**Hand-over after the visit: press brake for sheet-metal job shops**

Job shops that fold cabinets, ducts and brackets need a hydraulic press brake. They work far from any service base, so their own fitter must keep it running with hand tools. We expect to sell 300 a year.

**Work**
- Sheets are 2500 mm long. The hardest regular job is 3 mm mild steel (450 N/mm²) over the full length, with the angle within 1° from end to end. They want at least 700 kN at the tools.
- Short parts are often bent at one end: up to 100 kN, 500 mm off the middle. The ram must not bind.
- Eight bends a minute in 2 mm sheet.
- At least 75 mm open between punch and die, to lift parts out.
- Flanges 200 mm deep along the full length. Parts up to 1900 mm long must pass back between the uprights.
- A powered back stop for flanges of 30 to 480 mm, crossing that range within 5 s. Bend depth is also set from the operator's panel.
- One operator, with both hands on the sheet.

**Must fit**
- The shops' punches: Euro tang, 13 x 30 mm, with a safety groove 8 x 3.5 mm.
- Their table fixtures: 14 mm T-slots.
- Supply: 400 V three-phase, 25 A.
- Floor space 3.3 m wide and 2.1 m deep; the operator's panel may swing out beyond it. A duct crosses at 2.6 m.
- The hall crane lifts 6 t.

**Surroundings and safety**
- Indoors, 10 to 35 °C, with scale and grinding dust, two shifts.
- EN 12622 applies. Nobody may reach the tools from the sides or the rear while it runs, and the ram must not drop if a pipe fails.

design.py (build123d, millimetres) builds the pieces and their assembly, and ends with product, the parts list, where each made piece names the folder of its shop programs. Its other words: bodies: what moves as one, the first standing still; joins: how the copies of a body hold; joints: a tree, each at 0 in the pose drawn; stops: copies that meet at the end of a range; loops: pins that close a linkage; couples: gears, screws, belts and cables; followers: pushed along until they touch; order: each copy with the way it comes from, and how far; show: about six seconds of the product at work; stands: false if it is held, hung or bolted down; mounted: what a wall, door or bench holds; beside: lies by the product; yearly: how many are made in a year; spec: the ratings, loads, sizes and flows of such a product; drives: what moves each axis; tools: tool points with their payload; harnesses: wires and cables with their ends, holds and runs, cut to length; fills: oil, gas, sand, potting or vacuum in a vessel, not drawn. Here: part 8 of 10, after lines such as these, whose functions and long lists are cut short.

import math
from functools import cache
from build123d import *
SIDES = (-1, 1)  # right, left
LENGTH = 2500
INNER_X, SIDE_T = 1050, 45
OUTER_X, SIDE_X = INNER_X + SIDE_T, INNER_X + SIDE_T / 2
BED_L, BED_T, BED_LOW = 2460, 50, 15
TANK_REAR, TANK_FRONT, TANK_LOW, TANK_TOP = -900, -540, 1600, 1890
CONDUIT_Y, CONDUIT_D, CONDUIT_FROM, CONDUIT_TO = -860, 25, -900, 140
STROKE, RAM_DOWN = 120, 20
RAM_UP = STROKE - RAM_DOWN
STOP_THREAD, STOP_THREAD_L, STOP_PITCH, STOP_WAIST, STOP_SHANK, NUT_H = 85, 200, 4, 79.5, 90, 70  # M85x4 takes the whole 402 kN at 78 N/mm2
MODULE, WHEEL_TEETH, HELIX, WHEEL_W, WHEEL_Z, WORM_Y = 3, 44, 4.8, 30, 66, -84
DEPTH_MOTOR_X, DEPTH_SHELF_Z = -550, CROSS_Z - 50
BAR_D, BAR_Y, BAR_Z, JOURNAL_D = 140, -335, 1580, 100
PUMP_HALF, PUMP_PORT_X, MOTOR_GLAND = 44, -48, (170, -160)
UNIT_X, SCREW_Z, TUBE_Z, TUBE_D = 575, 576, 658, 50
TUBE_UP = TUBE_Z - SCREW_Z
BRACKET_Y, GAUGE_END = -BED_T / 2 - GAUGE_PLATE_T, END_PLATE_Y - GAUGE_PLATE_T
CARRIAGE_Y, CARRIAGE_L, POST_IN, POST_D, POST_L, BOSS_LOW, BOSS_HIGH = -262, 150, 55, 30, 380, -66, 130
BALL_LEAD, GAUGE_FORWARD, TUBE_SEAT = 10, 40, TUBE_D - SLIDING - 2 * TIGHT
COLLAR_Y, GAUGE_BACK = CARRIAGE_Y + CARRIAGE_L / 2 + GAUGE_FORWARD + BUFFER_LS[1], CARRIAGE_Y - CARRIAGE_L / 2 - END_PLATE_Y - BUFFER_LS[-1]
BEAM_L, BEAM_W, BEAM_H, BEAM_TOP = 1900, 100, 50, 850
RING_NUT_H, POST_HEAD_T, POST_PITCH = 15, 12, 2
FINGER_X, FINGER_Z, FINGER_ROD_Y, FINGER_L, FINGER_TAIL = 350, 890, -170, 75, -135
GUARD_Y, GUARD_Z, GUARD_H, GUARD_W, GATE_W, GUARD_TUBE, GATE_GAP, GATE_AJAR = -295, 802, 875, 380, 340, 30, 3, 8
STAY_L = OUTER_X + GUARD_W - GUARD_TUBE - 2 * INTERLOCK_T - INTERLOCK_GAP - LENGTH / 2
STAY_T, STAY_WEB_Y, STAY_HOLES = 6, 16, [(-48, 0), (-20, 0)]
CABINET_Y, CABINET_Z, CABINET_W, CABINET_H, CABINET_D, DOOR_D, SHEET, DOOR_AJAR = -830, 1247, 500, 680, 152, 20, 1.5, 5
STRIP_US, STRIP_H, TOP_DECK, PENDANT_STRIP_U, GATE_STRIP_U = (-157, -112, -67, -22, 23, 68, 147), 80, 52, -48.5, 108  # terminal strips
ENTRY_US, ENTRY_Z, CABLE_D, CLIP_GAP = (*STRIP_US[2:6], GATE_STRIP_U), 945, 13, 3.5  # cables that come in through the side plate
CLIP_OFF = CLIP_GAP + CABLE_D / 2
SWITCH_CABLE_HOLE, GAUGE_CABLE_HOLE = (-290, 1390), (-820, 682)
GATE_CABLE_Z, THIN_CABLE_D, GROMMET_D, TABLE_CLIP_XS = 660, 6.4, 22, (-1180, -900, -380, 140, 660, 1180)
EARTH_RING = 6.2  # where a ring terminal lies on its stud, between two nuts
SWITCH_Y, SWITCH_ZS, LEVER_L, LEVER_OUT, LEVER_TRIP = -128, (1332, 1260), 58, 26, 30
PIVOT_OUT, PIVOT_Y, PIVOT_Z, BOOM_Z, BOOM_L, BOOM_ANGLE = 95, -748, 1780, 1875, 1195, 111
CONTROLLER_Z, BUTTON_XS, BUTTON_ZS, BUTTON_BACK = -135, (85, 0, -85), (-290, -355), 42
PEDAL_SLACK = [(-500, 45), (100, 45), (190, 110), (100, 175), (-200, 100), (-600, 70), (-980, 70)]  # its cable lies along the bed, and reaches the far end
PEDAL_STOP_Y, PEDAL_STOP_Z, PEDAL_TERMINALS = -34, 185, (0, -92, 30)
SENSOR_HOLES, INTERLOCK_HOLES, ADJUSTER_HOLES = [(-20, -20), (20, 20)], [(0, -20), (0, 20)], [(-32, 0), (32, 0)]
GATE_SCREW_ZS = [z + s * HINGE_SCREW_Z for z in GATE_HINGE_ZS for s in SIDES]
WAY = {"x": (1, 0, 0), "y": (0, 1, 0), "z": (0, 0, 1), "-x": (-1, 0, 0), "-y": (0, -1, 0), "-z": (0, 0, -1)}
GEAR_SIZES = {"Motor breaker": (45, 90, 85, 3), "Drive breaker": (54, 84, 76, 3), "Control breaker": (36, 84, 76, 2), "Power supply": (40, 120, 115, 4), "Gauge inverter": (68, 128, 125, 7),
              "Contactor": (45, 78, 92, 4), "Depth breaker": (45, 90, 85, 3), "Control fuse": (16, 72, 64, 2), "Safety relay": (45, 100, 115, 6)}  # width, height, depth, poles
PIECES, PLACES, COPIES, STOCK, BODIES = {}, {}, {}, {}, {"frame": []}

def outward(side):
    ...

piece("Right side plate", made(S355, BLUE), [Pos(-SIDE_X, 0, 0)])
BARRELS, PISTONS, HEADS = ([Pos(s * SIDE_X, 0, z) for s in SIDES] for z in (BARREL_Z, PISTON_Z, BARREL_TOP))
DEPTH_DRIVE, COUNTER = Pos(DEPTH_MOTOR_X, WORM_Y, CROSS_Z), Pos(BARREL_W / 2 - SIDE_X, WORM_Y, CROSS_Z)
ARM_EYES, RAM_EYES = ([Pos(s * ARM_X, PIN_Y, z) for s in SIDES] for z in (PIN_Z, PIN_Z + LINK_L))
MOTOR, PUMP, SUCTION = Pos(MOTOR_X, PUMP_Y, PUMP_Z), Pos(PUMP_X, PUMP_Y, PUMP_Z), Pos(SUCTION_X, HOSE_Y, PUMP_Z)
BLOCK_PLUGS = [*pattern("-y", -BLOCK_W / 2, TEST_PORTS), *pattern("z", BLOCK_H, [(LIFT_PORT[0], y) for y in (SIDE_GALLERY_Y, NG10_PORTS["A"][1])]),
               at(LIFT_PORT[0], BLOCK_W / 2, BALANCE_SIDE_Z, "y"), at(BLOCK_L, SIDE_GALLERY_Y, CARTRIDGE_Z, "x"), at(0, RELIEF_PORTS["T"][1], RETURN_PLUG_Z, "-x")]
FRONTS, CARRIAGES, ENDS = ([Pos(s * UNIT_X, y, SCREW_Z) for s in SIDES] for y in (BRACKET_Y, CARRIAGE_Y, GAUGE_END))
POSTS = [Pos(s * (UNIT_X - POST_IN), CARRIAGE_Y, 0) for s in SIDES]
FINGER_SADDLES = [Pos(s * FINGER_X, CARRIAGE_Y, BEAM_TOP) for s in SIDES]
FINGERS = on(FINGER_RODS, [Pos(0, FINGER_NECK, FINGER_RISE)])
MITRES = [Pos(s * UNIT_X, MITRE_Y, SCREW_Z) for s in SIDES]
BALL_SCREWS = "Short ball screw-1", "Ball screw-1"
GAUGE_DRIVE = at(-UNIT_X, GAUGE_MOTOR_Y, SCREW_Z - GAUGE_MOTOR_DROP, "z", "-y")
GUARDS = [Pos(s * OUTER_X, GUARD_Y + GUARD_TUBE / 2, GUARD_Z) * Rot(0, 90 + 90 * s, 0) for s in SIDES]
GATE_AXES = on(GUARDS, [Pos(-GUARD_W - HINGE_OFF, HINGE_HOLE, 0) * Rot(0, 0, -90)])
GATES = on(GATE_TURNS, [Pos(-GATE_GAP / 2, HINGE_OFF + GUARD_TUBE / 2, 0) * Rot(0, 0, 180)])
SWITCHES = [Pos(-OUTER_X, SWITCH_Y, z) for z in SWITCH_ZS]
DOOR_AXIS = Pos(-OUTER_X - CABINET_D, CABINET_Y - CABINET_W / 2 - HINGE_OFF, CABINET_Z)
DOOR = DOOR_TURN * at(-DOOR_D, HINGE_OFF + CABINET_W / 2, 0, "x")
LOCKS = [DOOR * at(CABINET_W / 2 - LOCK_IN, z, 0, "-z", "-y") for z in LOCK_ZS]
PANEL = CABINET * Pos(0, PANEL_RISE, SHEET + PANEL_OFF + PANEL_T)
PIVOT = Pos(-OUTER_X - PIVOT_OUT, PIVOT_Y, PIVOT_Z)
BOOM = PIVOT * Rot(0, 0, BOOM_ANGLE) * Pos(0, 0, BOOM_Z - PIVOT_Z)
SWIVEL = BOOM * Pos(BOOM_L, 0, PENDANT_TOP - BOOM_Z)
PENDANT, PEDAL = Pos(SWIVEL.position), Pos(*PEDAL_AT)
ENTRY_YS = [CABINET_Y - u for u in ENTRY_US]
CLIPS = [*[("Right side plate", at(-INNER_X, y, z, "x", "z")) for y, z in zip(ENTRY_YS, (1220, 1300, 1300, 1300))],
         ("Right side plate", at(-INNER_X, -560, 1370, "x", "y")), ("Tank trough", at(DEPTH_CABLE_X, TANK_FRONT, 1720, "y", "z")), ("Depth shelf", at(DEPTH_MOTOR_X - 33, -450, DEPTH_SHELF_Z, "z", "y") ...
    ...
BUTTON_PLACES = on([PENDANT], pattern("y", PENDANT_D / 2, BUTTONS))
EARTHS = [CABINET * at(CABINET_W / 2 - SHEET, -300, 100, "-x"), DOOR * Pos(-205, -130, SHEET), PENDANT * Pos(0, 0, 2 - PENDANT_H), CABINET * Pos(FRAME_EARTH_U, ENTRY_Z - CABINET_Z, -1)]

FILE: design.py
# ---------------------------------------------------------------- joins and order of assembly

def each(name, *numbers):
    return [COPIES[name][k - 1] for k in numbers or range(1, len(PLACES[name]) + 1)]


def half(name, k):
    """The numbers of the right (1) or left (2) half of a piece's copies."""
    count = len(PLACES[name]) // 2
    return range((k - 1) * count + 1, k * count + 1)


def joined(how, name, *others):
    """Joins the copies of a piece, shared out evenly, to the copies of others."""
    mine, theirs = each(name), [copy for other in others for copy in (each(other) if other in PLACES else [other])]
    return [[copy, theirs[k * len(theirs) // len(mine)], how] for k, copy in enumerate(mine)]


def put(copies, way=None, travel=3000):
    step = {"put": [copies] if isinstance(copies, str) else copies}
    if isinstance(way, list):
        return {**step, "path": way}
    return {**step, "from": list(WAY.get(way, way)), "travel": travel} if way else step


def way_of(place, local=(0, 0, 1)):
    return tuple(round(v, 4) for v in (place * Pos(*local)).position - place.position)


def fit(name, *numbers, travel=3000, then=None, unit=None):
    """Steps that bring copies in along their own z axes; then: the moves by which they first came there."""
    ways = {}
    for k in numbers or range(1, len(PLACES[name]) + 1):
        ways.setdefault(way_of(PLACES[name][k - 1]), []).extend(each(name, k) + (each(unit, k) if unit else []))
    return [put(copies, [[travel * v for v in way], *then]) if then else put(copies, way, travel) for way, copies in ways.items()]


def laid(name, *numbers, how="opened"):
    """Seals are stretched or folded, and split bands sprung, into their grooves"""
    return {"put": each(name, *numbers), "in_place": how}


def group(name, way, *steps):
    """Built aside, then brought in as one."""
    return [{"group": name, "steps": list(steps)}, put("@" + name, way)]


UP, DOWN, FRONT, REAR, LEFT, RIGHT = ([3000 * v for v in WAY[way]] for way in ("z", "-z", "y", "-y", "x", "-x"))
HAND = {1: "Right", 2: "Left"}


def cylinder_steps(k):
    return group(f"cylinder {k}", "y",
                 put(f"{HAND[k]} cylinder barrel-1"), laid("Shank seal", k),
                 *group(f"piston {k}", "-z", put(f"Piston-{k}"), *fit("Stop nut", k), *fit("Stop ring", k), *fit("Key pin", k), *fit("Ring lock screw", k), put(f"Rod stud-{k}", "-z"),
                        laid("Piston seal", k), laid("Piston guide band", *half("Piston guide band", k))),
                 *group(f"gland {k}", "-z", put(f"Gland-{k}"), laid("Rod seal", k), laid("Rod wiper", k), laid("Gland back-up ring", k), laid("Gland O-ring", k),
                        laid("Rod guide band", *half("Rod guide band", k))),
                 *fit("Gland screw", *half("Gland screw", k)), *fit("Thrust washer", k), *fit("Stop screw", k), *fit("Wheel key", k), *fit("Worm wheel", k),
                 *group(f"prefill valve {k}", outward(-SIDES[k - 1]), put(f"Prefill valve-{k}"), *fit("Inlet O-ring", k), *fit("Port plug", len(BLOCK_PLUGS) + k), *fit("Release elbow", k)),
                 *fit("Prefill screw", *half("Prefill screw", k)), *fit("Bypass plug", *half("Bypass plug", k)), *fit("Burst valve", k), *fit("Pipe elbow", 2 * k, 2 * k + 1))


def worm_steps(k):
    ends = half("Worm cap", k)
    return [*group(f"worm housing {k}", [[0, -7.5, 0], UP], put(f"Worm housing-{k}"), *fit("Worm", k), *fit("Worm bearing inner", *ends, unit="Worm bearing outer"),
                   *[step for n in ends for step in group(f"worm cap {n}", way_of(PLACES["Worm cap"][n - 1]), put(f"Worm cap-{n}"), put(f"Worm seal-{n}", way_of(PLACES["Worm cap"][n - 1], WAY["-z"])))],
                   *fit("Worm cap screw", *half("Worm cap screw", k))),
            *fit("Stop bearing", k, unit="Stop bearing race"), *group(f"housing lid {k}", "z", put(f"Housing lid-{k}"), *fit("Grease nipple", k + 4)), *fit("Housing screw", *half("Housing screw", k)),
            *group(f"thrust plug {k}", "z", put(f"Thrust plug-{k}"), *fit("Lid bush", k)), *fit("Plug lock nut", k)]


def gauge_unit_steps(k):
    front = [put(each("Front bearing inner", k) + each("Front bearing outer", k), "y")]
    if k == 1:
        front = [*fit("Trip pin"), *fit("Front buffer"), *fit("Rear buffer"), put("Gauge collar-1", "y"), *fit("Collar screw"), *fit("Proximity switch", 1), *fit("Sensor nut", 1), *front,
                 *fit("Pulley key", 2, travel=15, then=[LEFT]), put("Screw pulley-1", "y"), *fit("Pulley set screw", 2)]
    return group(f"gauge unit {k}", "-y",
                 put(f"{HAND[k]} carriage-1"), *[step for name in ("bush", "wiper", "nipple") for step in fit(f"Carriage {name}", 2 * k - 1, 2 * k)],
                 put([BALL_SCREWS[k - 1], f"Ball nut-{k}"], "y"), *fit("Ball nut screw", *half("Ball nut screw", k)),
                 *fit("Guide tube", k), *front, put(f"Gauge bracket-{k}", "y"), *fit("Tube set screw", k),
                 put(f"End plate-{k}", "-y"), *fit("End plate bolt", k), *fit("End plate screw", k),
                 *fit("Fixed bearing inner", k, unit="Fixed bearing outer"), *fit("Screw lock nut", k), *fit("Screw key", k))


def earth_steps(k, then):
    return [*fit("Earth stud", k, travel=30, then=[then]), *[step for n in (2 * k - 1, 2 * k) for step in fit("Earth nut", n, travel=30, then=[then])]]


def cover_steps(k):
    return group(f"cylinder cover {k}", [[0, 80, 0], UP], put(f"{HAND[k]} cylinder cover-1"), put(f"{HAND[k]} hood cheek-1", outward(SIDES[k - 1])),
                 put(f"Hood rib-{k}", "-y"), *fit("Seam nut", *half("Seam nut", k)))


def guard_steps(k):
    up, across_gate, out = way_of(GUARDS[k - 1]), way_of(GATES[k - 1], (0, 1, 0)), outward(SIDES[k - 1])
    down, (low, high) = tuple(-v for v in up), half("Guard rail", k)
    return [*group(f"guard {k}", out, put(f"Wall stile-{k}"), put(f"Guard rail-{low}", down), put(f"Guard rail-{high}", up), put(f"Guard post-{k}", out), put(f"Guard sheet-{k}", "-y"),
                   put(each("Gate pad", low, high), "y"), *fit("Post rivet nut", *half("Post rivet nut", k), travel=20, then=[FRONT])),
            put(f"Interlock stay-{k}", out), *fit("Stay screw", low, high), *fit("Gate interlock", k), *fit("Interlock screw", low, high),
            *fit("Guard screw", *half("Guard screw", k), travel=50, then=[[0, 40, 0], [3000 * SIDES[k - 1], 0, 0]]),
            *group(f"gate {k}", out, put(f"Hinge stile-{k}"), put(f"Gate rail-{low}", down), put(f"Gate rail-{high}", up), put(f"Gate stile-{k}", across_gate), put(f"Gate sheet-{k}", across_gate),
                   *fit("Gate rivet nut", *half("Gate rivet nut", k)), *fit("Interlock magnet", k), *fit("Interlock screw", low + 4, high + 4),
                   put(each("Gate hinge", low, high) + each("Gate hinge leaf", low, high), across_gate), *fit("Gate hinge screw", *half("Gate hinge screw", k))),
            *fit("Post hinge screw", *half("Post hinge screw", k))]


SIDE_PLATES = "Right side plate", "Left side plate"
SWITCHGEAR = {"Motor breaker": 1, "Drive breaker": 1, "Control breaker": 1, "Power supply": 1, "Gauge inverter": 1, "Contactor": 2, "Depth breaker": 2, "Control fuse": 2, "Safety relay": 2, "Gate terminal strip": 3}

JOINS = [
    # MAG fillet welds, the tank's oil-tight; straps, nuts and pads are tacked, and earth studs shot onto the sheet
    *[[f"{plate}-1", f"{member}-1", "weld"] for plate in SIDE_PLATES for member in ("Bed plate", "Rear tie", "Tank trough", "Tank top")],
    *joined("weld", "Table", "Bed plate"), *joined("weld", "Foot", *SIDE_PLATES), *joined("weld", "Bar saddle", *SIDE_PLATES),
    *[[f"{name}-1", "Tank trough-1", "weld"] for name in ("Tank top", "Drain boss", "Motor pad", "Suction pad", "Motor conduit", "Depth shelf")],
    *joined("weld", "Tank baffle", "Tank trough"), *joined("weld", "Suction block", "Suction pad"),
    *joined("weld", "Cable clip", *[host for host, place in CLIPS]), *joined("weld", "Small cable clip", *["Table"] * len(TABLE_CLIP_XS), "Pendant case"),
    *joined("weld", "Return pipe", "Tank top"), *joined("weld", "Suction pipe", "Tank trough"), *joined("weld", "Suction socket", "Suction pipe"), *joined("weld", "Shelf rib", "Depth shelf"),
    *[[f"{name}-1", "Ram-1", "weld"] for name in ("Ram rib", "Right guide pad", "Left guide pad")],  # the pads along foot and sides, up to their relief
    *joined("weld", "Swing arm", "Torsion bar"), *joined("weld", "Support arm", "Support plate"), *joined("weld", "Fill pipe", "Fill flange"),
    *joined("weld", "Hose tail", "Hose flange"), *joined("weld", "Clamp plate", "Tank top"), *joined("weld", "Clamp post", "Tank top"),
    *joined("weld", "Seam nut", "Hood rib"), *joined("weld", "Gate pad", "Guard post"), *joined("weld", "Finger arm", "Finger rod"),
    *joined("weld", "Post head", "Gauge post"), *[[copy, f"{hand} cylinder cover-1", "weld"] for k, hand in HAND.items() for copy in (f"{hand} hood cheek-1", f"Hood rib-{k}")],
    *joined("weld", "Cabinet floor", "Cabinet"), *joined("weld", "Cabinet roof", "Cabinet"), *joined("weld", "Earth stud", "Cabinet", "Cabinet door", "Pendant case"),
    *[join for stile in ("Wall stile", "Guard post") for name in ("Guard rail", "Guard sheet") for join in joined("weld", name, stile)],
    *[join for stile in ("Hinge stile", "Gate stile") for name in ("Gate rail", "Gate sheet") for join in joined("weld", name, stile)],
    # Bonded
    *joined("glue", "Face liner", "Right guide pad", "Left guide pad"), *joined("glue", "Edge liner", "Guide hook"),
    *joined("glue", "Door seal", "Cabinet door"), *joined("glue", "Warning plate", "Cabinet door"),
    # Bearings, bushes, pins and keyed hubs
    *joined("press", "Key pin", "Piston"), *joined("press", "Lid bush", "Thrust plug"), *joined("press", "Worm bearing inner", "Worm"),
    *joined("press", "Thrust washer", "Right cylinder barrel", "Left cylinder barrel"), *joined("press", "Worm wheel", "Stop screw"), *joined("press", "Stop bearing", "Stop screw"),
    *joined("press", "Barrel dowel", *SIDE_PLATES), *joined("press", "Barrel dowel", "Right cylinder barrel", "Left cylinder barrel"),
    *joined("press", "Worm seal", "Worm cap"), *joined("press", "Bar bush", "Bar sleeve"), *joined("press", "Sleeve dowel", "Bar saddle"),
    *joined("press", "Bracket dowel", "Ram"), *joined("press", "Link bearing race", "Swing arm-1", "Eccentric-1", "Swing arm-2", "Eccentric-2"),
    *joined("press", "Coupling spider", "Motor hub"), *joined("press", "Coupling spider", "Pump hub"),  # pushed in by hand; the jaws preload its arms
    *joined("press", "Carriage bush", "Right carriage", "Left carriage"), *joined("press", "Front bearing inner", *BALL_SCREWS),
    *joined("press", "Guide tube", "Gauge bracket"), *joined("press", "Trip pin", "Right carriage"),
    *joined("press", "Carriage wiper", "Right carriage", "Left carriage"), *joined("press", "Mitre input", *BALL_SCREWS), *joined("press", "Finger pin", "Gauge finger"),
    # Pushed in by hand
    *joined("press", "Grommet", "Right side plate"), *joined("snap", "Sight grille", "Bell housing"),
    # The die lies on the table, between its screws
    *joined("rests", "Die", "Table"),
    # Split muffs, hose clips and rail clips
    *joined("clamp", "Coupling cap", "Worm"), *joined("clamp", "Coupling cap", "Cross shaft"),
    *joined("clamp", "Hose clip", "Suction hose"),
    *joined("press", "Suction hose", "Inlet elbow"), *joined("press", "Suction hose", "Hose tail"),  # pushed on by hand; the clips squeeze it
    *[join for name, rail in SWITCHGEAR.items() for join in joined("snap", name, f"DIN rail-{rail}")],
    *joined("snap", "Terminal strip", *["DIN rail-3"] * len(STRIP_US), "DIN rail-1"),
    # Rivet nuts
    *joined("crimp", "Post rivet nut", "Guard post"),
    *joined("crimp", "Gate rivet nut", *[f"{stile} stile-{k}" for k in HAND for stile in ["Hinge"] * len(GATE_SCREW_ZS) + ["Gate"] * len(INTERLOCK_HOLES)]),
    # Cutting rings bite on the pipes, and union nuts that can be undone hold them in the fittings
    *joined("crimp", "Pump pipe", "Outlet flange"), *joined("crimp", "Pump pipe", "Pipe elbow-1"),
    *[[f"{pipe} pipe-1", fitting, "crimp"] for pipe, union in (("Pilot", 1), ("Leak", 2)) for fitting in (f"Pilot union-{union}", "Pressure adjuster-1")],
    *[[f"{hand} release pipe-1", fitting, "crimp"] for k, hand in HAND.items() for fitting in ("Release tee-1", f"Release elbow-{k}")],
    *[[f"{pipe} pipe-1", fitting, "crimp"] for pipe, tee, elbow in (("Right lift", 2, 2), ("Right press", 1, 3), ("Left lift", 2, 4), ("Left press", 1, 5))
      for fitting in (f"Pipe tee-{tee}", f"Pipe elbow-{elbow}")],
]

ALONG_BOOM = way_of(BOOM, (1, 0, 0))
HANDS = (("right", 1), ("left", 2))
# Set screws, and the screws of what turns, go in with thread locker.
ORDER = [
    # Welded frame
    put("Bed plate-1"), put(["Right side plate-1", "Left side plate-1"], "-y"), put("Rear tie-1", "-y"), put(each("Foot", 1, 2), "-x"), put(each("Foot", 3, 4), "x"),
    *fit("Bar saddle"), *fit("Tank trough"), *fit("Tank baffle"), put(["Motor pad-1", "Suction pad-1", "Drain boss-1", "Motor conduit-1"], "-y"), put("Suction block-1", "-y"),
    *group("suction pipe", [[0, 20, 0], UP], put("Suction pipe-1"), *fit("Suction socket")),
    *group("tank top", "z", put("Tank top-1"), *fit("Return pipe"), *fit("Clamp plate"), *fit("Clamp post")),
    put("Table-1", "y"), *group("depth shelf", "z", put("Depth shelf-1"), put("Shelf rib-1", "x")),
    *fit("Cable clip", 6, 7, len(CLIPS), travel=20, then=[UP]), *fit("Cable clip", *range(1, 6), *range(8, len(CLIPS)), travel=40, then=[REAR]),
    *fit("Small cable clip", *range(1, 7), travel=40, then=[REAR]),
    # Once the frame is relieved, machined and painted, and the tank descaled and flushed through both openings; the face under the earth nut stays bare
    *fit("Frame earth stud"), *fit("Earth nut", 7), *fit("Earth nut", 8),
    *[step for k, out in ((1, RIGHT), (2, LEFT)) for name in ("Levelling nut", "Levelling screw") for step in fit(name, *half(name, k), travel=80, then=[out])],
    # Torsion bar, rails, cylinders and ram
    *fit("Sleeve dowel"),
    *group("torsion bar", [[0, 0, 95], FRONT], put("Torsion bar-1"), put("Swing arm-1", "-x"), put("Swing arm-2", "x"),
           *fit("Link bearing race", 1, 3, unit="Link bearing ball", travel=60, then=[UP]),
           *[step for k in (1, 2) for step in group(f"bar sleeve {k}", outward(SIDES[k - 1]), put(f"Bar sleeve-{k}"), *fit("Bar bush", k), *fit("Grease nipple", k))]),
    *fit("Bar cap"), *fit("Saddle bolt"), *fit("Saddle nut", travel=50, then=[REAR]),
    put(each("Guide rail"), "y"), *fit("Rail screw"), *fit("Grease nipple", 3, 4), *cylinder_steps(1), *cylinder_steps(2),
    *fit("Barrel washer"), *fit("Barrel bolt"), *fit("Barrel nut washer", travel=40, then=[UP]), *fit("Barrel nut", travel=40, then=[UP]),
    *fit("Barrel dowel", travel=140, then=[UP]),  # chilled; their holes get the last cut through lugs and plate together, once the barrel is bolted true
    *group("ram", [[0, 0, -180], FRONT], put("Ram-1"), put(["Ram rib-1", "Right guide pad-1", "Left guide pad-1"], "-y"), put(each("Face liner"), "-y"), *fit("Rod seat")),
    *fit("Stud washer", travel=40, then=[FRONT]), *fit("Stud nut", travel=33, then=[FRONT]), put(each("Window cover"), "y"), *fit("Window screw"),
    *[step for k in (1, 2) for step in group(f"guide hook {k}", [[0, -150, 0], [-100 * SIDES[k - 1], 0, 0], REAR], put(f"Guide hook-{k}"), put(f"Edge liner-{k}", "y"), put(f"Guide gib-{k}", "y"),
                                             *fit("Gib screw", *half("Gib screw", k)), *fit("Gib nut", *half("Gib nut", k)))],
    *fit("Hook screw"),
    *[step for k in (1, 2) for step in group(f"link bracket {k}", "z", put(f"Link bracket-{k}"), put(f"Eccentric-{k}", "x"), *fit("Eccentric screw", k),
                                             *fit("Link bearing race", 2 * k, unit="Link bearing ball"))],
    *fit("Bracket dowel", travel=50, then=[UP]), *fit("Bracket screw", travel=50, then=[UP]), *fit("Link spacer", travel=40, then=[[0, -10, 0], UP]),
    *[put(f"Link-{n}", "z") for n in (1, 2, 3, 4)],
    *fit("Link pin", travel=100, then=[[0, -60, 0], [0, 0, -340], REAR]),
    *fit("Pin washer", travel=10, then=[UP]), *fit("Pin lock washer", travel=10, then=[UP]), *fit("Pin bolt", travel=27, then=[UP]), *fit("Pin nipple", travel=20, then=[UP]),
    *fit("Cable gland", *range(3, 9), travel=45, then=[REAR]), *fit("Grommet"),
    # Oil circuit
    put("Suction strainer-1", [[20, 0, 0], [0, 0, 120], [-150, 0, 0], UP]), *fit("Lid gasket"), *fit("Tank lid"), *fit("Lid bolt"), *fit("Filler breather"),
    put("Level gauge-1", "-y"), *fit("Level gauge bolt"), put("Drain valve-1", [[0, 0, -20], REAR]),
    *fit("Rod relief valve", travel=40, then=[FRONT]), put(each("Pipe clamp", 1, 5), "z"),
    *group("valve block", [[0, -15, 0], UP], put("Valve block-1"), *fit("Outlet O-ring", 1, 2), *fit("Port plug", *range(1, len(BLOCK_PLUGS) + 1)), *fit("Release tee"), *fit("Counterbalance valve"), *fit("Approach valve"),
           *fit("Pipe elbow", 1), *fit("Pipe tee"), *fit("Pilot union", 1), put(["Right press pipe-1", "Right lift pipe-1"], "-x"), put(["Left press pipe-1", "Left lift pipe-1", "Left release pipe-1"], "x"),
           put("Right release pipe-1", [[0, 130, 0], [-150, 0, 0], DOWN])),
    *fit("Block screw"), *fit("Pipe saddle"), *fit("Pipe saddle screw"),
    *group("relief valve", "z", put("Relief valve-1"), *fit("Port O-ring", 1, 2), *fit("Pilot O-ring")), *fit("Relief screw"),
    *group("directional valve", "z", put("Directional valve-1"), *fit("Port O-ring", 3, 4, 5, 6)), *fit("Valve screw"),
    *[put(f"Pipe clamp-{n}", [[0, 0, 9], [-60 * s, 0, 0], UP]) for n, s in zip((2, 6), SIDES)],
    *[put(f"Pipe clamp-{n}", [[0, 40, 0], [0, 0, -9], [-60 * s, 0, 0], UP]) for n, s in zip((3, 7), SIDES)], *fit("Pipe clamp", 4, 8), *fit("Pipe clamp screw"),
    *fit("Pipe grommet"), *[step for k in (1, 2) for step in group(f"fill pipe {k}", "z", put(f"Fill flange-{k}"), put(f"Fill pipe-{k}", "-y"), *fit("Flange O-ring", k))],
    *fit("Fill screw", travel=25, then=[UP]),
    *fit("Pilot union", 2, travel=15, then=[UP]), put("Leak pipe-1", [[0, 14, 0], UP]), put("Pilot pipe-1", [[0, 14, 0], UP]),
    put("Pilot clamp-1", [[40, 0, 0], [0, 0, -6], [0, 30, 0], UP]), *fit("Pilot clamp", 2), *fit("Pilot clamp screw"),
    put("Chart plate-1", "-x"), *fit("Chart screw"), put(["Pressure adjuster-1", "Adjuster knob-1"], "-x"), *fit("Adjuster screw"), *fit("Gauge union"), *fit("Pressure gauge"),
    *group("pump set", "-y", put(["Pump motor-1", "Pump motor shaft-1"]), *fit("Motor key"), put("Motor hub-1", "-x"), *fit("Coupling set screw", 1),
           put("Coupling spider-1", "-x"), put("Bell housing-1", "-x"), *fit("Sight grille"),
           *fit("Bell bolt", 1, 2, travel=31, then=[UP]), *fit("Bell bolt", 3, 4, travel=31, then=[DOWN]),
           *group("pump", "-x", put(["Pump-1", "Pump shaft-1"]), *fit("Pump key"), put("Pump hub-1", "x"), *fit("Coupling set screw", 2)),
           *fit("Pump screw", 1, travel=35, then=[UP]), *fit("Pump screw", 2, travel=35, then=[DOWN]),
           *group("inlet elbow", "y", put("Inlet elbow-1"), *fit("Inlet O-ring", 3)), *fit("Inlet screw"), put("Suction hose-1", "-x"), put("Hose clip-2", "-x"), put("Hose clip-1", "-x"),
           *group("hose flange", "-x", put("Hose flange-1"), put("Hose tail-1", "x"), *fit("Flange O-ring", 3))),
    put(each("Motor washer", 2, 4), "z"), put(each("Motor washer", 1, 3), "-z"), *fit("Motor bolt", 2, 4, travel=32, then=[UP]), *fit("Motor bolt", 1, 3, travel=32, then=[DOWN]),
    *fit("Hose flange screw", travel=36, then=[UP]),
    *group("pump pipe", "-y", put("Outlet flange-1"), *fit("Outlet O-ring", 3), put("Pump pipe-1", "z")), *fit("Outlet screw", 1, 2, travel=62, then=[[-20, 0, 0], UP]), *fit("Outlet screw", 3, 4, travel=62, then=[[20, 0, 0], UP]),
    # Depth drive
    *worm_steps(1), *worm_steps(2),
    *group("cross shaft", "z", put("Cross shaft-1"), *fit("Cross shaft key"), put(["Depth motor-1", "Depth motor output-1"], "-x"), *fit("Output set screw", travel=10, then=[UP]),
           put(["Depth encoder-1", "Depth encoder hub-1"], "-x"), *fit("Hub set screw")),
    *fit("Depth motor screw", travel=25, then=[[0, 0, -600], REAR]), *fit("Torque arm screw", travel=15, then=[UP]),
    put(each("Coupling shell"), [[0, 0, 12], [0, -70, 0], UP]), put(each("Coupling cap"), [[0, 0, -15], [0, -70, 0], UP]), *fit("Coupling screw", travel=40, then=[[0, -120, 0], UP]),
    # Back gauge
    *gauge_unit_steps(1), *gauge_unit_steps(2), *fit("Gauge bracket screw"), *fit("Proximity switch", 2, travel=20, then=[REAR]), *fit("Sensor nut", 2, travel=60, then=[REAR]),
    *group("gauge shaft", "-y", put("Gauge shaft-1"), *fit("Gauge shaft key"), put(["Mitre box-1", "Mitre input-1", "Mitre output-1"], "-x"), put(["Mitre box-2", "Mitre input-2", "Mitre output-2"], "x"),
           *fit("Mitre set screw"), *fit("Gauge encoder", unit="Gauge encoder hub"), *fit("Encoder screw"), *fit("Encoder set screw")),
    *fit("Mitre screw"), put("Gauge cover-1", "-y"), *fit("Cover screw", travel=15, then=[REAR]),
    *group("gauge motor", "-y", put("Motor seat-1"), put(["Gauge motor-1", "Gauge motor shaft-1"], "-y"), *fit("Gauge motor screw"), *fit("Pulley key", 1), put("Motor pulley-1", "y"),
           *fit("Pulley set screw", 1)),
    *fit("Seat lock washer", travel=5, then=[DOWN]), *fit("Seat screw", travel=25, then=[DOWN]),
    laid("Timing belt", how="threaded"),  # slipped in between the pulley and the bracket, and tensioned by the motor's seat
    {**put("Belt guard-1", [[0, -310, 0], [0, 0, -150], REAR]), "aside": {copy: [0, -400, 0] for copy in BODIES["right carriage"]}},  # the carriage is run back
    *fit("Belt guard screw", travel=150, then=[[0, 0, -150], REAR]),
    *fit("Ring nut", 1, 2, travel=10, then=[REAR]),
    *[step for k in (1, 2) for step in group(f"gauge post {k}", [[0, 0, 310], REAR], put(f"Gauge post-{k}"), *fit("Post head", k))],
    *group("gauge beam", "-y", put("Gauge beam-1"),
           *[step for hand, k in HANDS for step in group(f"{hand} saddle", outward(SIDES[k - 1]), put(f"Finger saddle-{k}"), put(f"Slot nut-{k}", "y"))],
           *fit("Saddle knob"), *[step for hand, k in HANDS for step in group(f"{hand} finger rod", "y", put(f"Finger rod-{k}"), put(f"Finger arm-{k}", "y"))],
           *fit("Fine nut"), *fit("Fine knob"), *fit("Rod knob"),
           put("Beam cap-1", "-x"), put("Beam cap-2", "x"), *fit("Beam cap screw"), *fit("Gauge finger"), put("Finger pin-1", "-x"), put("Finger pin-2", "x")),
    *fit("Post screw", travel=32, then=[REAR]), put(each("Ring nut", 3, 4), [[0, 0, -95], REAR]),
    # Tools
    put("Die-1", "y"), *[put(f"T nut-{n}", "-x") for n in (2, 1, 5, 6, 8, 7)], *[put(f"T nut-{n}", "x") for n in (3, 4, 10, 9, 11, 12)],
    *[step for k in (1, 2) for step in group(f"support {k}", "y", put(f"Support plate-{k}"), put(f"Support arm-{k}", "y"), *fit("Support stop", k), *fit("Support knob", k))],
    put(each("Die stop", 1, 3), "-y"), put(each("Die stop", 2, 4), "y"), *fit("T bolt"), *fit("Die screw"),
    put(each("Crowning wedge"), "y"), put(each("Punch holder"), "y"), *fit("Holder screw"), *fit("Wedge screw"),
    *[put(punch, "x") for punch in ["Short punch-1", *each("Punch")]], put(each("Punch clamp"), "y"), *fit("Clamp screw"),
    # Switches, cabinet, hood and guards
    *group("dogs", "-x", put("Dog rod-1"), put("Speed dog-1", "z"), put("Top dog-1", "-z"), put("Dog post-2", "-z"), put("Dog post-1", "-z"), *fit("Dog screw")), *fit("Dog post screw"),
    put([*each("Limit switch"), "Switch lever-1", "Top switch lever-1"], "-x"), *fit("Switch screw"),
    put(["Rear beam sensor-1", "Beam reflector-1"], "-y"), *fit("Sensor screw", travel=55, then=[REAR]),
    *group("cabinet", "-x", put("Cabinet-1"), put("Cabinet floor-1", "-z"), put("Cabinet roof-1", "z"), *earth_steps(1, RIGHT),
           *fit("Cable gland", 1, 2), *fit("Conduit fitting"), *fit("Gland nut", 1, 2, 3, 4, travel=45, then=[[0, -20, 0], RIGHT])), *fit("Panel spacer"),
    *group("panel", "-x", put("Mounting panel-1"), *fit("DIN rail"), *fit("Transformer"), *fit("Cross duct"), *fit("Panel screw", *range(1, 13), *range(17, 21)),
           *[put(copy, "-x") for name in [*SWITCHGEAR, "Terminal strip"] for copy in each(name)],
           *fit("Side duct"), *fit("Panel screw", *range(13, 17)), *fit("Board pillar"), *fit("Relay board"), *fit("Board screw")),
    *fit("Cabinet screw"), put("Isolator-1", [[0, -35, 0], RIGHT]), *fit("Isolator handle", travel=20, then=[RIGHT], unit="Isolator knob"),
    *group("door", "-x", put("Cabinet door-1"), *earth_steps(2, LEFT), put(each("Door hinge") + each("Door hinge leaf"), "-y"), *fit("Door hinge screw"), *fit("Door seal"),
           *fit("Door lock", unit="Lock cam"), *fit("Lock nut"), *fit("Warning plate")),
    *fit("Cabinet hinge screw"),
    *fit("Hood spacer"), *cover_steps(1), *cover_steps(2), *fit("Hood screw"), put("Hood-1", "y"), *fit("Seam screw"), *guard_steps(1), *guard_steps(2),
    # Pendant, pedal and anchors
    put(["Wall joint-1", "Swivel elbow-1"], "-x"), *fit("Wall joint screw", travel=21, then=[UP]), put("Boom tube-1", ALONG_BOOM), put("Boom elbow-1", ALONG_BOOM), put("Drop tube-1", "-z"),
    *group("pendant", "-z", put("Pendant case-1"), *earth_steps(3, FRONT), *fit("Small cable clip", 7, travel=20, then=[FRONT]), *fit("Cable gland", 9), *fit("Gland nut", 5, travel=20, then=[FRONT]),
           put(["Swivel foot-1", "Swivel head-1"], "z"), put("Pendant horn-1", "-z"), *fit("Case screw", travel=15, then=[FRONT]),
           put("Pendant handle-1", "y"), *fit("Handle screw"), put("Pendant back-1", "-y"), *fit("Pendant pillar"), *fit("Pendant screw", *range(1, 7))),
    *fit("Boom screw", travel=40, then=[UP]),
    *group("pendant panel", "y", put("Pendant panel-1"), put("Controller-1", "y"), *fit("Pendant screw", *range(13, 17)), *fit("Push button"), *fit("Stop button"), *fit("Mode button"),
           *fit("Emergency stop", 1), *fit("Button nut")),
    *fit("Pendant screw", *range(7, 13)), put(["Pedal shroud-1", "Pedal treadle-1"], "y"), *fit("Emergency stop", 2),
    *fit("Anchor stud", travel=40), *fit("Anchor washer", travel=60), *fit("Anchor nut", travel=60),
]


# ---------------------------------------------------------------- motion

def joint(name, kind, base, where, axis, limits=None, moves=None, **more):
    where = where.position if isinstance(where, Location) else where
    return {"name": name, "type": kind, "on": base, "moves": moves or name, "at": list(where), "axis": list(WAY.get(axis, axis)), **({"range": list(limits)} if limits else {}), **more}


def stop(name, where, first, second):
    return {"joint": name, "at": where, "between": [first, second]}


def couple(follows, drive, ratio, first, second, **more):
    return {"follows": follows, "drive": drive, "ratio": ratio, "between": [first, second], **more}


SADDLES_MEET, SADDLE_OUT, BEAM_UP, NUT_TURN = 2 * FINGER_X - 40, BEAM_L / 2 - FINGER_X - 7.5, 69, 360 / POST_PITCH
BEAM_DOWN = BEAM_TOP - BEAM_H - POST_HEAD_T - (SCREW_Z + BOSS_HIGH + RING_NUT_H)
# Eccentrics, gibs, crowning wedges, dogs, die screws, supports with their stops, finger rods and the belt's tension are set and then clamped; they are drawn as set
JOINTS = [
    joint("ram", "slide", "frame", PISTONS[0], "z", (-RAM_DOWN, RAM_UP)),
    joint("torsion bar", "hinge", "frame", (0, BAR_Y, BAR_Z), "x"),
    *[joint(f"{hand} link", "hinge", "torsion bar", ARM_EYES[k - 1], "x") for hand, k in HANDS],
    joint("depth stop", "slide", "frame", PLACES["Stop nut"][0], "z", (0, STROKE), "right stop nut", after={"ram": RAM_UP}),
    joint("left stop nut", "slide", "frame", PLACES["Stop nut"][1], "z"),
    *[joint(f"{hand} stop screw", "hinge", "frame", HEADS[k - 1], "z") for hand, k in HANDS],
    joint("cross shaft", "hinge", "frame", DEPTH_DRIVE, "x"),
    joint("pump", "hinge", "frame", MOTOR, "x", moves="pump rotor"),
    joint("back gauge", "slide", "frame", CARRIAGES[0] * Pos(0, 0, TUBE_UP), "-y", (-GAUGE_FORWARD, GAUGE_BACK), "right carriage"),
    joint("left carriage", "slide", "frame", CARRIAGES[1] * Pos(0, 0, TUBE_UP), "-y"),
    *[joint(f"{hand} ball screw", "hinge", "frame", ENDS[k - 1], "y") for hand, k in HANDS],
    joint("gauge shaft", "hinge", "frame", MITRES[0], "x"),
    joint("gauge rotor", "hinge", "frame", GAUGE_DRIVE, "y"),
    joint("gauge height", "slide", "right carriage", POSTS[0] * Pos(0, 0, SCREW_Z), "z", (-BEAM_DOWN, BEAM_UP), "gauge beam", holds_by=["Ring nut-1", "Gauge post-1"],
          after={f"{hand} lock nut": -BEAM_UP * NUT_TURN for hand, k in HANDS}),  # the beam stands on both carriages alike
    *[joint(f"{hand} height nut", "hinge", f"{hand} carriage", PLACES["Ring nut"][k - 1], "z", lifts_off=True) for hand, k in HANDS],  # the beam's weight keeps it down, then the lock nut
    *[joint(f"{hand} lock nut", "screw", "gauge beam", PLACES["Ring nut"][k + 1], "z", (-92 * NUT_TURN, 0), pitch=POST_PITCH, comes_out=True) for hand, k in HANDS],
    *[joint(f"{hand} saddle", "slide", "gauge beam", FINGER_SADDLES[k - 1], outward(SIDES[k - 1]), (-SADDLES_MEET, SADDLE_OUT), holds_by=[f"Slot nut-{k}", "Gauge beam-1"]) for hand, k in HANDS],
    *[joint(f"{hand} finger", "hinge", f"{hand} saddle", FINGERS[k - 1], "x", (0, 90), holds_by="hand") for hand, k in HANDS],
    # Springs in the switches return the levers, which have travel to spare beyond the dogs
    joint("speed lever", "hinge", "frame", SWITCHES[0], "x", (0, LEVER_TRIP)),
    joint("top lever", "hinge", "frame", SWITCHES[1], "x", (0, LEVER_TRIP)),
    # Swung by hand; once shut, the interlocks' magnets hold the gates and the locks the door
    joint("right gate", "hinge", "frame", GATE_AXES[0], "z", (-GATE_AJAR, 180 - GATE_AJAR), holds_by="hand"),
    joint("left gate", "hinge", "frame", GATE_AXES[1], "-z", (0, 180), holds_by="hand"),
    joint("door", "hinge", "frame", DOOR_AXIS, "z", (-DOOR_AJAR, 180 - DOOR_AJAR), holds_by="hand"),
    *[joint(name, "hinge", "door", LOCKS[k - 1], way_of(DOOR), (0, 90), holds_by=[f"Door lock-{k}", f"Lock cam-{k}"]) for name, k in (("lower lock", 1), ("upper lock", 2))],
    joint("adjuster knob", "hinge", "frame", PLACES["Adjuster knob"][0], "y"),  # it runs a few turns on a self-locking screw inside the valve
    joint("isolator", "hinge", "frame", PLACES["Isolator knob"][0], "y", (0, 90), holds_by=["Isolator handle-1", "Isolator knob-1"]),
    joint("boom", "hinge", "frame", PIVOT, "z", (-10, 150), holds_by=["Wall joint-1", "Swivel elbow-1"]),
    joint("pendant", "hinge", "boom", PENDANT, "z", (-150, 150), holds_by=["Swivel head-1", "Swivel foot-1"]),
    joint("treadle", "hinge", "frame", PLACES["Pedal treadle"][0], "-x", (0, 10), holds_by=["Pedal shroud-1", "Pedal treadle-1"]),  # a spring inside the switch lifts it
]

STOPS = [
    stop("ram", -RAM_DOWN, "Stop ring-1", "Stop nut-1"), stop("ram", RAM_UP, "Stop ring-1", "Right cylinder barrel-1"),
    stop("depth stop", 0, "Stop nut-1", "Piston-1"), stop("depth stop", STROKE, "Stop nut-1", "Stop ring-1"),
    stop("back gauge", -GAUGE_FORWARD, "Front buffer-1", "Gauge collar-1"), stop("back gauge", GAUGE_BACK, "Rear buffer-1", "End plate-1"),
    stop("gauge height", -BEAM_DOWN, "Post head-1", "Ring nut-1"), stop("gauge height", BEAM_UP, "Ring nut-3", "Right carriage-1"),
    *[stop(f"{hand} saddle", -SADDLES_MEET, f"Finger saddle-{k}", f"Finger saddle-{3 - k}") for hand, k in HANDS],
    *[stop(f"{hand} saddle", SADDLE_OUT, f"Slot nut-{k}", f"Beam cap-{k}") for hand, k in HANDS],
    *[stop(f"{hand} finger", angle, f"Gauge finger-{k}", f"Finger arm-{k}") for hand, k in HANDS for angle in (0, 90)],
    stop("right gate", -GATE_AJAR, "Hinge stile-1", "Gate pad-1"), stop("left gate", 0, "Hinge stile-2", "Gate pad-3"),
    stop("right gate", 180 - GATE_AJAR, "Gate hinge leaf-1", "Gate hinge-1"), stop("left gate", 180, "Gate hinge leaf-3", "Gate hinge-3"),
    stop("door", -DOOR_AJAR, "Door seal-1", "Cabinet-1"), stop("door", 180 - DOOR_AJAR, "Door hinge leaf-1", "Door hinge-1"),
    *[stop("boom", angle, "Swivel elbow-1", "Wall joint-1") for angle in (-10, 150)],
    *[stop("pendant", angle, "Swivel foot-1", "Swivel head-1") for angle in (-150, 150)],
]

COUPLES = [
    couple("right stop screw", "depth stop", -360 / STOP_PITCH, "Stop screw-1", "Stop nut-1"),
    couple("cross shaft", "right stop screw", -WHEEL_TEETH, "Worm-1", "Worm wheel-1"),
    couple("left stop screw", "cross shaft", -1 / WHEEL_TEETH, "Worm wheel-2", "Worm-2"),
    couple("left stop nut", "left stop screw", -STOP_PITCH / 360, "Stop nut-2", "Stop screw-2"),
    couple("right ball screw", "back gauge", 360 / BALL_LEAD, BALL_SCREWS[0], "Ball nut-1", unit=True),
    couple("gauge shaft", "right ball screw", -1, "Mitre output-1", "Mitre input-1", unit=True),
    couple("left ball screw", "gauge shaft", -1, "Mitre input-2", "Mitre output-2", unit=True),
    couple("left carriage", "left ball screw", BALL_LEAD / 360, "Ball nut-2", BALL_SCREWS[1], unit=True),
    {"follows": "gauge rotor", "drive": "right ball screw", "between": ["Motor pulley-1", "Screw pulley-1"], "belt": "Timing belt-1"},
    *[couple(f"{hand} height nut", "gauge height", -NUT_TURN, f"Ring nut-{k}", f"Gauge post-{k}") for hand, k in HANDS],
]


# ---------------------------------------------------------------- field wiring

def point(place, *offset):
    return [round(v, 2) for v in (place * Pos(*offset or (0, 0, 0))).position]


def pole_at(k, n, poles, side):
    """Where pole n of a strip lies on the panel; the poles fill one deck after another."""
    wide, place = min(poles, 8 if k < 9 else 4), PANEL.inverse() * STRIPS[k - 1][1]
    return point(place, 5.2 * (n % wide - (wide - 1) / 2), side * STRIP_H / 2, TOP_DECK - 10 * (n // wide))


def row_of(copy, spots, out, frame=PANEL):
    """Ferrules in the terminals of a device."""
    middle = [sum(values) / len(spots) for values in zip(*spots)]
    return {"on": copy, "by": "ferrule", "at": point(frame, *middle), "out": list(way_of(frame, out)), "pins": {str(n): point(frame, *spot) for n, spot in enumerate(spots, 1)}, "fitted_in_place": True}


def strip(k, poles, side=-1, taken=None):
    """Ferrules in one side of a terminal strip; the wires gather level with its top deck."""
    spots = [pole_at(k, n, poles, side) for n in taken or range(poles)]
    return {**row_of(STRIPS[k - 1][0], spots, (0, side, 0)), "at": point(PANEL, sum(spot[0] for spot in spots) / len(spots), spots[0][1], TOP_DECK)}


def earth(k, out):
    return {"on": f"Earth stud-{k}", "by": "ring M6", "at": point(EARTHS[k - 1], 0, 0, EARTH_RING), "out": list(WAY[out]), "row": list(way_of(EARTHS[k - 1]))}


def lead(name, k, where, out, **more):
    """Where a cable leaves a unit, in the unit's own coordinates. Unless more says otherwise, the unit is wired on the bench."""
    place = PLACES[name][k - 1]
    return {"on": f"{name}-{k}", "by": "lead", "at": point(place, *where), "out": list(way_of(place, WAY[out])), **more}


def gland(k, name="Cable gland"):
    return {"by": f"{name}-{k}", "at": point(PLACES[name][k - 1], 0, 0, 12), "along": list(way_of(PLACES[name][k - 1]))}


def clip(k, name="Cable clip", d=CABLE_D):
    place = PLACES[name][k - 1]
    return {"by": f"{name}-{k}", "at": point(place, 0, 0, CLIP_GAP + d / 2), "along": list(way_of(place, WAY["x"]))}


def breakout(x, y, z, along):
    return {"at": [x, y, z], "along": list(WAY.get(along, along))}


def dressed(start, *stops):
    """Wires bent by hand along their way, and cut to it."""
    return {"via": [start, 0, *stops], "dressed": True}


def chained(ends, sizes, usual):
    """Wires that link the ends of each net in the order given. ends: for each its place and the nets of its terminals."""
    wires, last = [], {}
    for end, (_, nets) in ends.items():
        for n, net in enumerate(nets, 1):
            if net in last and not last[net].startswith(end + "."):
                wires.append([net, last[net], f"{end}.{n}", *next((size for names, size in sizes.items() if net in names.split()), usual)])
            last[net] = f"{end}.{n}"
    return wires


def harness(name, strip_no, units, holds, runs, side=-1, after="Isolator handle-1", stripped=None):
    """units: for each end its place, its cable, the cable's diameter, its nets and their current. The cores take the strip's poles in turn. stripped: the ends that the cores of a stripped cable go on to."""
    cables, pole = [], 0
    for end, (_, kind, d, nets, amps) in units.items():
        colours = POWER_COLOURS if nets.split()[3:] == ["PE"] else SIGNAL_COLOURS
        cores = [[net, str(pole + n), str(n), "green-yellow" if net == "PE" else colours[n - 1], 0 if net == "PE" else amps] for n, net in enumerate(nets.split(), 1)]
        cables.append({"kind": kind, "d": d, "from": "strip", "to": end, "cores": cores})
        pole += len(cores)
    ends = {"strip": strip(strip_no, pole, side), **{end: unit[0] for end, unit in {**units, **(stripped or {})}.items()}}
    return {"name": name, "after": after, "ends": ends, "holds": holds, "runs": runs, "cables": cables, "wires": chained(stripped or {}, {}, ("0.25 mm2 grey", 0.7))}


def button(name, k, nets):
    """Ferrules in the back of a button."""
    nets = nets.split()
    spots = [(4 * (n - (len(nets) - 1) / 2), 0, -BUTTON_BACK) for n in range(len(nets))]
    return row_of(f"{name}-{k}", spots, (0, 0, -1), PLACES[name][k - 1]), nets


STRIPS = [copy for name in ("Terminal strip", "Gate terminal strip") for copy in zip(each(name), PLACES[name])]
POWER_COLOURS = ["brown", "black", "grey"]
SIGNAL_COLOURS = ["white", "brown", "green", "yellow", "grey", "pink", "blue", "red", "black", "violet", "grey-pink", "red-blue", "white-green", "brown-green", "white-yellow", "yellow-brown",
                  "white-grey", "grey-brown", "white-pink", "pink-brown", "white-blue", "brown-blue", "white-red", "brown-red", "white-black", "brown-black"]
WIRE_SIZES = {"L1 L2 L3 R S T": ("4 mm2 black 600 V", 18), "R1 S1 T1 U1 V1 W1": ("4 mm2 black 600 V", 15), "R3 S3 T3 R4 S4 T4": ("1 mm2 black 600 V", 2.4),
              "R2 S2 T2 U2 V2 W2 U3 V3 W3 R5 S5": ("1 mm2 black 600 V", 1.3), "L230 N230 L N": ("1 mm2 red 600 V", 0.7),
              "P24 SAFE": ("0.75 mm2 blue", 4), "0V": ("0.75 mm2 white", 4), "+24V Y1 Y2 Y3 Y4": ("0.5 mm2 blue", 1.5),
              "PE": ("1.5 mm2 green-yellow", 0), "PE>0V": ("0.75 mm2 green-yellow", 0)}
CONTROLLER_NETS = "+24V 0V XA XB YA YB X_MIN X_MAX Y_MIN Y_MAX X_FWD X_REV X_SLOW Y_UP Y_DOWN TOP_NO"
PENDANT_NETS = CONTROLLER_NETS + " READY PUMP_HOLD PUMP_ON RESET AUTO UP STOP10 STOP11 STOP20 STOP21 PE"
PENDANT_CORES = {"by": "strip", "body": "pendant", **breakout(*point(PENDANT, 0, 0, -13), "-z")}
BUTTON_ENDS = {"start": button("Push button", 1, "PUMP_HOLD PUMP_ON"), "stop": button("Stop button", 1, "READY PUMP_HOLD"), "reset": button("Push button", 2, "+24V RESET"),
               "auto": button("Mode button", 1, "+24V AUTO"), "up": button("Push button", 3, "+24V UP"), "emergency": button("Emergency stop", 1, "STOP10 STOP11 STOP20 STOP21")}
PEDAL_STOP_NETS = "STOP11 STOP12 STOP21 STOP22"

PEDAL_ENDS = {"terminals": (lead("Pedal shroud", 1, PEDAL_TERMINALS, "z"), PEDAL_STOP_NETS.split()), "button": (lead("Emergency stop", 2, (0, 0, -BUTTON_BACK), "-z"), PEDAL_STOP_NETS.split())}
RISER_X = 62 - INNER_X  # cables turn close to the side plate, clear of the finger saddle at the end of the gauge beam
RISERS = [[RISER_X, y, ENTRY_Z + 75] for y in ENTRY_YS]

# Supplies: mains 3 x 400 V 20 A through the isolator; 230 V 0.7 A from the transformer; 24 V 5 A from the power supply, fused at 2 A for sensors, buttons and coils.
# Pump motor 15 A: motor breaker and contactor 1, harness Pump. Depth motor 1.1 A: drive breaker, contactor 4, depth breaker and contactors 2 and 3, harness Depth.
# Gauge motor 1.3 A: drive breaker, contactor 4 and inverter, harness Back gauge. Solenoids Y1 to Y4, 1.5 A at most: relay board, harness Valves.
# Encoders and end switches of both axes: controller, harnesses Depth, Back gauge and Pendant. Ram switches and pedal: relay board, harnesses Ram switches and Pedal.
# Stop buttons, gate interlocks and rear beam: safety relay, harnesses Pendant, Pedal, Pedal stop, Gates and Back gauge. It drops contactors 1 and 4 and the solenoids' supply.
# Earth: inverter, transformer and power supply, and one side each of the 230 V and the 24 V, by wires of their own in harnesses Mains and Control.
HARNESSES = [
    harness("Supply", 1, {"mains": ({"by": "open", "at": [-1260, -960, 8], "out": [0, 1, 0]}, "4x4 cable grey", 13, "L1 L2 L3 PE", 18)}, {"gland": gland(1)},
            [["strip", 190, "gland", 1050, [-1250, -590, 660], [-1260, -620, 420], [-1260, -750, 125], [-1260, -860, 22], "mains"]]),
    harness("Pedal", 2, {"pedal": (lead("Pedal shroud", 1, (-45, -115, 18), "-y"), "7x0.75 cable grey", 8.1, "+24V DOWN UP " + PEDAL_STOP_NETS, 0.1)},
            {"gland": gland(1, "Conduit fitting"), "floor": breakout(-1180, -440, 10, "y"), "foot": breakout(-1165, -50, 7, "y"), "front": breakout(-1090, 45, 7, "x")},
            [["strip", 160, "gland"],
             {"via": ["gland", 1025, [-1180, -738, 600], [-1180, -715, 325], [-1180, -587, 69], "floor"], "cover": "conduit 14"},
             ["floor", 390.5, "foot"], {"via": ["foot", 150, [-1150, 25, 7], "front"], "cover": "sleeve"},  # sleeved where it passes under the bed
             ["front", 2710, *[[x, y, 5] for x, y in PEDAL_SLACK], "pedal"]]),
    harness("Ram switches", 3, {name: (lead("Limit switch", k, (-13, -116, 0), "-y", by="screw", pitch=2.5), "3x0.75 cable", 6, f"+24V {name.upper()}_NO {name.upper()}_NC", 0.1) for k, name in ((1, "speed"), (2, "top"))},
            {"gland": gland(3), "riser": clip(1), "plate": clip(5), "fork": breakout(-OUTER_X + 5, *SWITCH_CABLE_HOLE, "x")},
            [["strip", 185, "gland", 315, RISERS[0], "riser", 290, "plate", 350, [-1000, -340, 1390], "fork"], ["fork", 120, [-1128, -292, 1362], "speed"], ["fork", 190, [-1135, -305, 1320], "top"]]),
    harness("Depth", 4, {"motor": (lead("Depth motor", 1, (55, -20, 72), "-x"), "4x0.75 cable", 6.4, "U2 V2 W2 PE", 1.1),
                         "encoder": (lead("Depth encoder", 1, (125, -14, 50), "x"), "6x0.25 screened cable", 6.3, "+24V 0V YA YB Y_MIN Y_MAX", 0.1)},
            {"gland": gland(4), "riser": clip(2), "tank": clip(6), "rim": clip(17), "shelf": clip(7), "fork": breakout(-640, -300, 2060, "y")},
            [["strip", 180, "gland", 395, RISERS[1], "riser", 740, [-850, -600, 1480], [-700, TANK_FRONT + 25, TANK_LOW - 10], "tank"],
             ["tank", 140.5, "rim", 300, [-640, -535, 2020], [-605, -510, DEPTH_SHELF_Z + 18], "shelf", 170, "fork"],
             {"via": ["fork", 345, [-640, -140, 2140], "motor"], "cover": "conduit 14"}, {"via": ["fork", 350, [-720, -125, 2135], "encoder"], "cover": "blue sleeve"}]),
    harness("Valves", 5, {"y1": (lead("Relief valve", 1, (38, -84, 104), "-z"), "2x0.5 cable", 5, "Y1 0V", 1.3),
                          "y2": (lead("Directional valve", 1, (0, -92, 90), "-y"), "2x0.5 cable", 5, "Y2 0V", 1.5),
                          "y3": (lead("Directional valve", 1, (14, 77, 90), "x"), "2x0.5 cable", 5, "Y3 0V", 1.5),
                          "y4": (lead("Approach valve", 1, (45, 0, 31), "x"), "2x0.5 cable", 5, "Y4 0V", 0.9)},
            {"gland": gland(5), "riser": clip(3), "floor1": clip(8), "floor2": clip(14), "floor3": clip(9), "wall": clip(10), "fork": breakout(100, -850, 1985, "x")},
            [["strip", 185, "gland"],
             {"via": ["gland", 395, RISERS[2], "riser", 465, [-990, -830, 1530], "floor1", 401, "floor2", 391, "floor3", 207, [80, -858, 1565], [100, -895, 1575], "wall",
                      605, [100, -909, 1800], [60, -908, 1838], [-50, -912, 1845], [-85, -916, 1890], [0, -865, 1975], "fork"], "cover": "blue sleeve"},
             ["fork", 380, [150, -850, 2010], [60, -915, 2005], [-10, -860, 2030], "y1"], ["fork", 355, [190, -880, 2000], [110, -915, 2080], "y2"],
             ["fork", 310, [170, -790, 2040], "y3"], ["fork", 350, [260, -860, 2020], [295, -855, 1970], "y4"]]),
    harness("Pump", 6, {"motor": (lead("Pump motor", 1, (MOTOR_GLAND[0], 82, MOTOR_GLAND[1]), "y"), "4x4 cable blue", 13, "U1 V1 W1 PE", 15)}, {"gland": gland(6), "riser": clip(4), "tube": clip(13)},
            [["strip", 185, "gland", 400, RISERS[3], "riser", 355, "tube", 1260, *[[x, CONDUIT_Y, TANK_LOW - CONDUIT_D / 2] for x in (CONDUIT_FROM + 50, CONDUIT_TO - 50, CONDUIT_TO)], [215, -885, 1572], "motor"]]),
    harness("Back gauge", 7, {"motor": (lead("Gauge motor", 1, (65, -82, 40), "z", by="screw", pitch=2.5, fitted_in_place=True), "4x0.75 screened cable", 6.9, "U3 V3 W3 PE", 1.3),
                              "encoder": (lead("Gauge encoder", 1, (0, 20, 70), "y"), "4x0.25 screened cable grey", 5.3, "+24V 0V XA XB", 0.1),
                              "beam": (lead("Rear beam sensor", 1, (26, 0, 12), "x", by="M8 3"), "3x0.14 cable", 3.3, "+24V 0V BEAM", 0.1),
                              "front": (lead("Proximity switch", 1, (0, 0, 45), "z"), "3x0.14 cable", 3.3, "X_MIN +24V 0V", 0.1),
                              "rear": (lead("Proximity switch", 2, (0, 0, 45), "z"), "3x0.14 cable", 3.3, "X_MAX +24V 0V", 0.1)},
            {"gland": gland(2), "entry": gland(7), "fork1": breakout(-1005, *GAUGE_CABLE_HOLE, "x"), "plate": clip(11), "bed": clip(12),
             "fork2": breakout(-780, -BED_T / 2 - CLIP_OFF, 470, "x"), "fork3": breakout(-UNIT_X, GAUGE_END - 5, TUBE_Z - 8, "y")},
            [["strip", 160, "gland"], {"via": ["gland", 360, [-1170, -900, 760], "entry"], "cover": "blue sleeve"}, ["entry", 33, "fork1"],
             {"via": ["fork1", 440, [-955, -740, 660], "plate", 525, [-1010, -120, 490], "bed", 100, "fork2"], "cover": "blue sleeve"},
             ["fork1", 295, [-985, -860, 740], [-1035, -960, 860], "beam"], ["fork2", 240, "motor"], ["fork2", 230, [-720, -80, 560], "front"],
             ["fork2", 1115, [-690, -60, 600], [-UNIT_X - 25, -90, TUBE_Z], [-UNIT_X, -170, TUBE_Z], "fork3"],
             ["fork3", 290, [-640, -975, 630], [-665, -985, 535], "encoder"], ["fork3", 170, [-540, -915, 635], [-480, -890, 628], "rear"]]),
    harness("Pendant", 8, {"cores": (PENDANT_CORES, "30x0.25 screened robot cable", 11, PENDANT_NETS, 0.7)},
            {"gland": gland(2, "Conduit fitting"), "joint": breakout(*point(PIVOT, 40, -18, -92), "z"), "neck": gland(9), "wall": clip(7, "Small cable clip", THIN_CABLE_D),
             **{f"fork{n}": breakout(*point(PENDANT, x, -30, sum(BUTTON_ZS) / 2), "x") for n, x in enumerate(BUTTON_XS)}},
            [["strip", 68, "gland"], {"via": ["gland", 91, "joint"], "cover": "conduit 14"},
             ["joint", 1715, point(PIVOT, 0, 0, 20), point(BOOM, 120, 0, 0), point(BOOM, BOOM_L - 100, 0, 0), point(SWIVEL, 0, 0, 200), "neck", 25, "cores"],
             dressed("cores", *[point(PENDANT, x, 0, z) for x, z in ((0, -32), (130, -32), (130, CONTROLLER_Z + 30))], "controller"),
             dressed("cores", *[point(PENDANT, x, 0, z) for x, z in ((0, -32), (-125, -32), (-125, -150), (-143, -175))], "wall"),
             dressed("wall", point(PENDANT, -143, 0, -230), point(PENDANT, -115, -15, -270), point(PENDANT, -115, -20, sum(BUTTON_ZS) / 2), "fork2"), dressed("fork2", "fork1"), dressed("fork1", "fork0"),
             dressed("fork1", point(PENDANT, 42, -15, BUTTON_ZS[1]), point(EARTHS[2], 42, 0, EARTH_RING), "earth"),
             *[dressed(f"fork{n % 3}", point(place, 0, 0, -BUTTON_BACK - 30), end) for n, (end, place) in enumerate(zip(BUTTON_ENDS, BUTTON_PLACES))]], side=1, after="Boom screw-8",
            stripped={"cores": (PENDANT_CORES, PENDANT_NETS.split()), **BUTTON_ENDS, "earth": (earth(3, "x"), ["PE"]),
                      "controller": (lead("Controller", 1, (65, -30, 30), "x", by="ferrule", pitch=3.5, row=[0, 0, 1], fitted_in_place=True), CONTROLLER_NETS.split())}),
    harness("Gates", 9, {hand: (lead("Gate interlock", k, (0, -28 * SIDES[k - 1], 6.5), "y" if k == 1 else "-y", by="M8 4"), "4x0.5 cable grey", THIN_CABLE_D,
                                f"STOP1{k + 1} STOP1{k + 2} STOP2{k + 1} STOP2{k + 2}", 0.1) for hand, k in HANDS},
            {"gland": gland(8), "plate1": clip(15), "plate2": clip(16), "fork": breakout(-1000, -170, GATE_CABLE_Z, "y"),
             **{f"table{k}": clip(k, "Small cable clip", THIN_CABLE_D) for k in range(1, 7)},
             **{f"{hand} tie": {"tie": f"Interlock stay-{k}", **breakout(SIDES[k - 1] * (LENGTH + STAY_L) / 2, STAY_WEB_Y - STAY_T - CLIP_GAP, GUARD_Z - 12, "x")} for hand, k in HANDS}},
            [["strip", 185, "gland", 315, [RISER_X, -920, 900], "plate1", 460, "plate2", 145, "fork", 185, "table2", 522, "table3", 522, "table4", 522, "table5", 522, "table6"],
             ["fork", 295, [-1010, -95, 735], "table1"],
             *[[start, 195, [s * 1275, -40, 760], f"{hand} tie", 210, [s * 1385, 10, 730], [s * 1410, 40, 695], hand] for s, hand, start in zip(SIDES, ("right", "left"), ("table1", "table6"))]],
            after="Post hinge screw-8"),
    {"name": "Pedal stop", "after": "Emergency stop-2", "ends": {end: words for end, (words, _) in PEDAL_ENDS.items()}, "holds": {},
     "runs": [["terminals", 140, point(PEDAL, 0, -68, 90), "button"]], "wires": chained(PEDAL_ENDS, {}, ("0.5 mm2 blue", 0.1))},
]

# ---------------------------------------------------------------- wiring inside the cabinet

def terminals(name, k, side, nets, nose=False):
    """The upper (1) or lower (-1) terminals of switchgear, on its shoulder or on its nose, and the nets on them."""
    width, height, depth, _ = GEAR_SIZES[name]
    nets, (u, v, _) = nets.split(), point(PANEL.inverse() * PLACES[name][k - 1])
    spots = [(u + min(10, width / len(nets)) * (n - (len(nets) - 1) / 2), v + side * height / (4 if nose else 2), depth - 6 if nose else 0.75 * depth - 8) for n in range(len(nets))]
    return row_of(f"{name}-{k}", spots, (0, side, 0)), nets
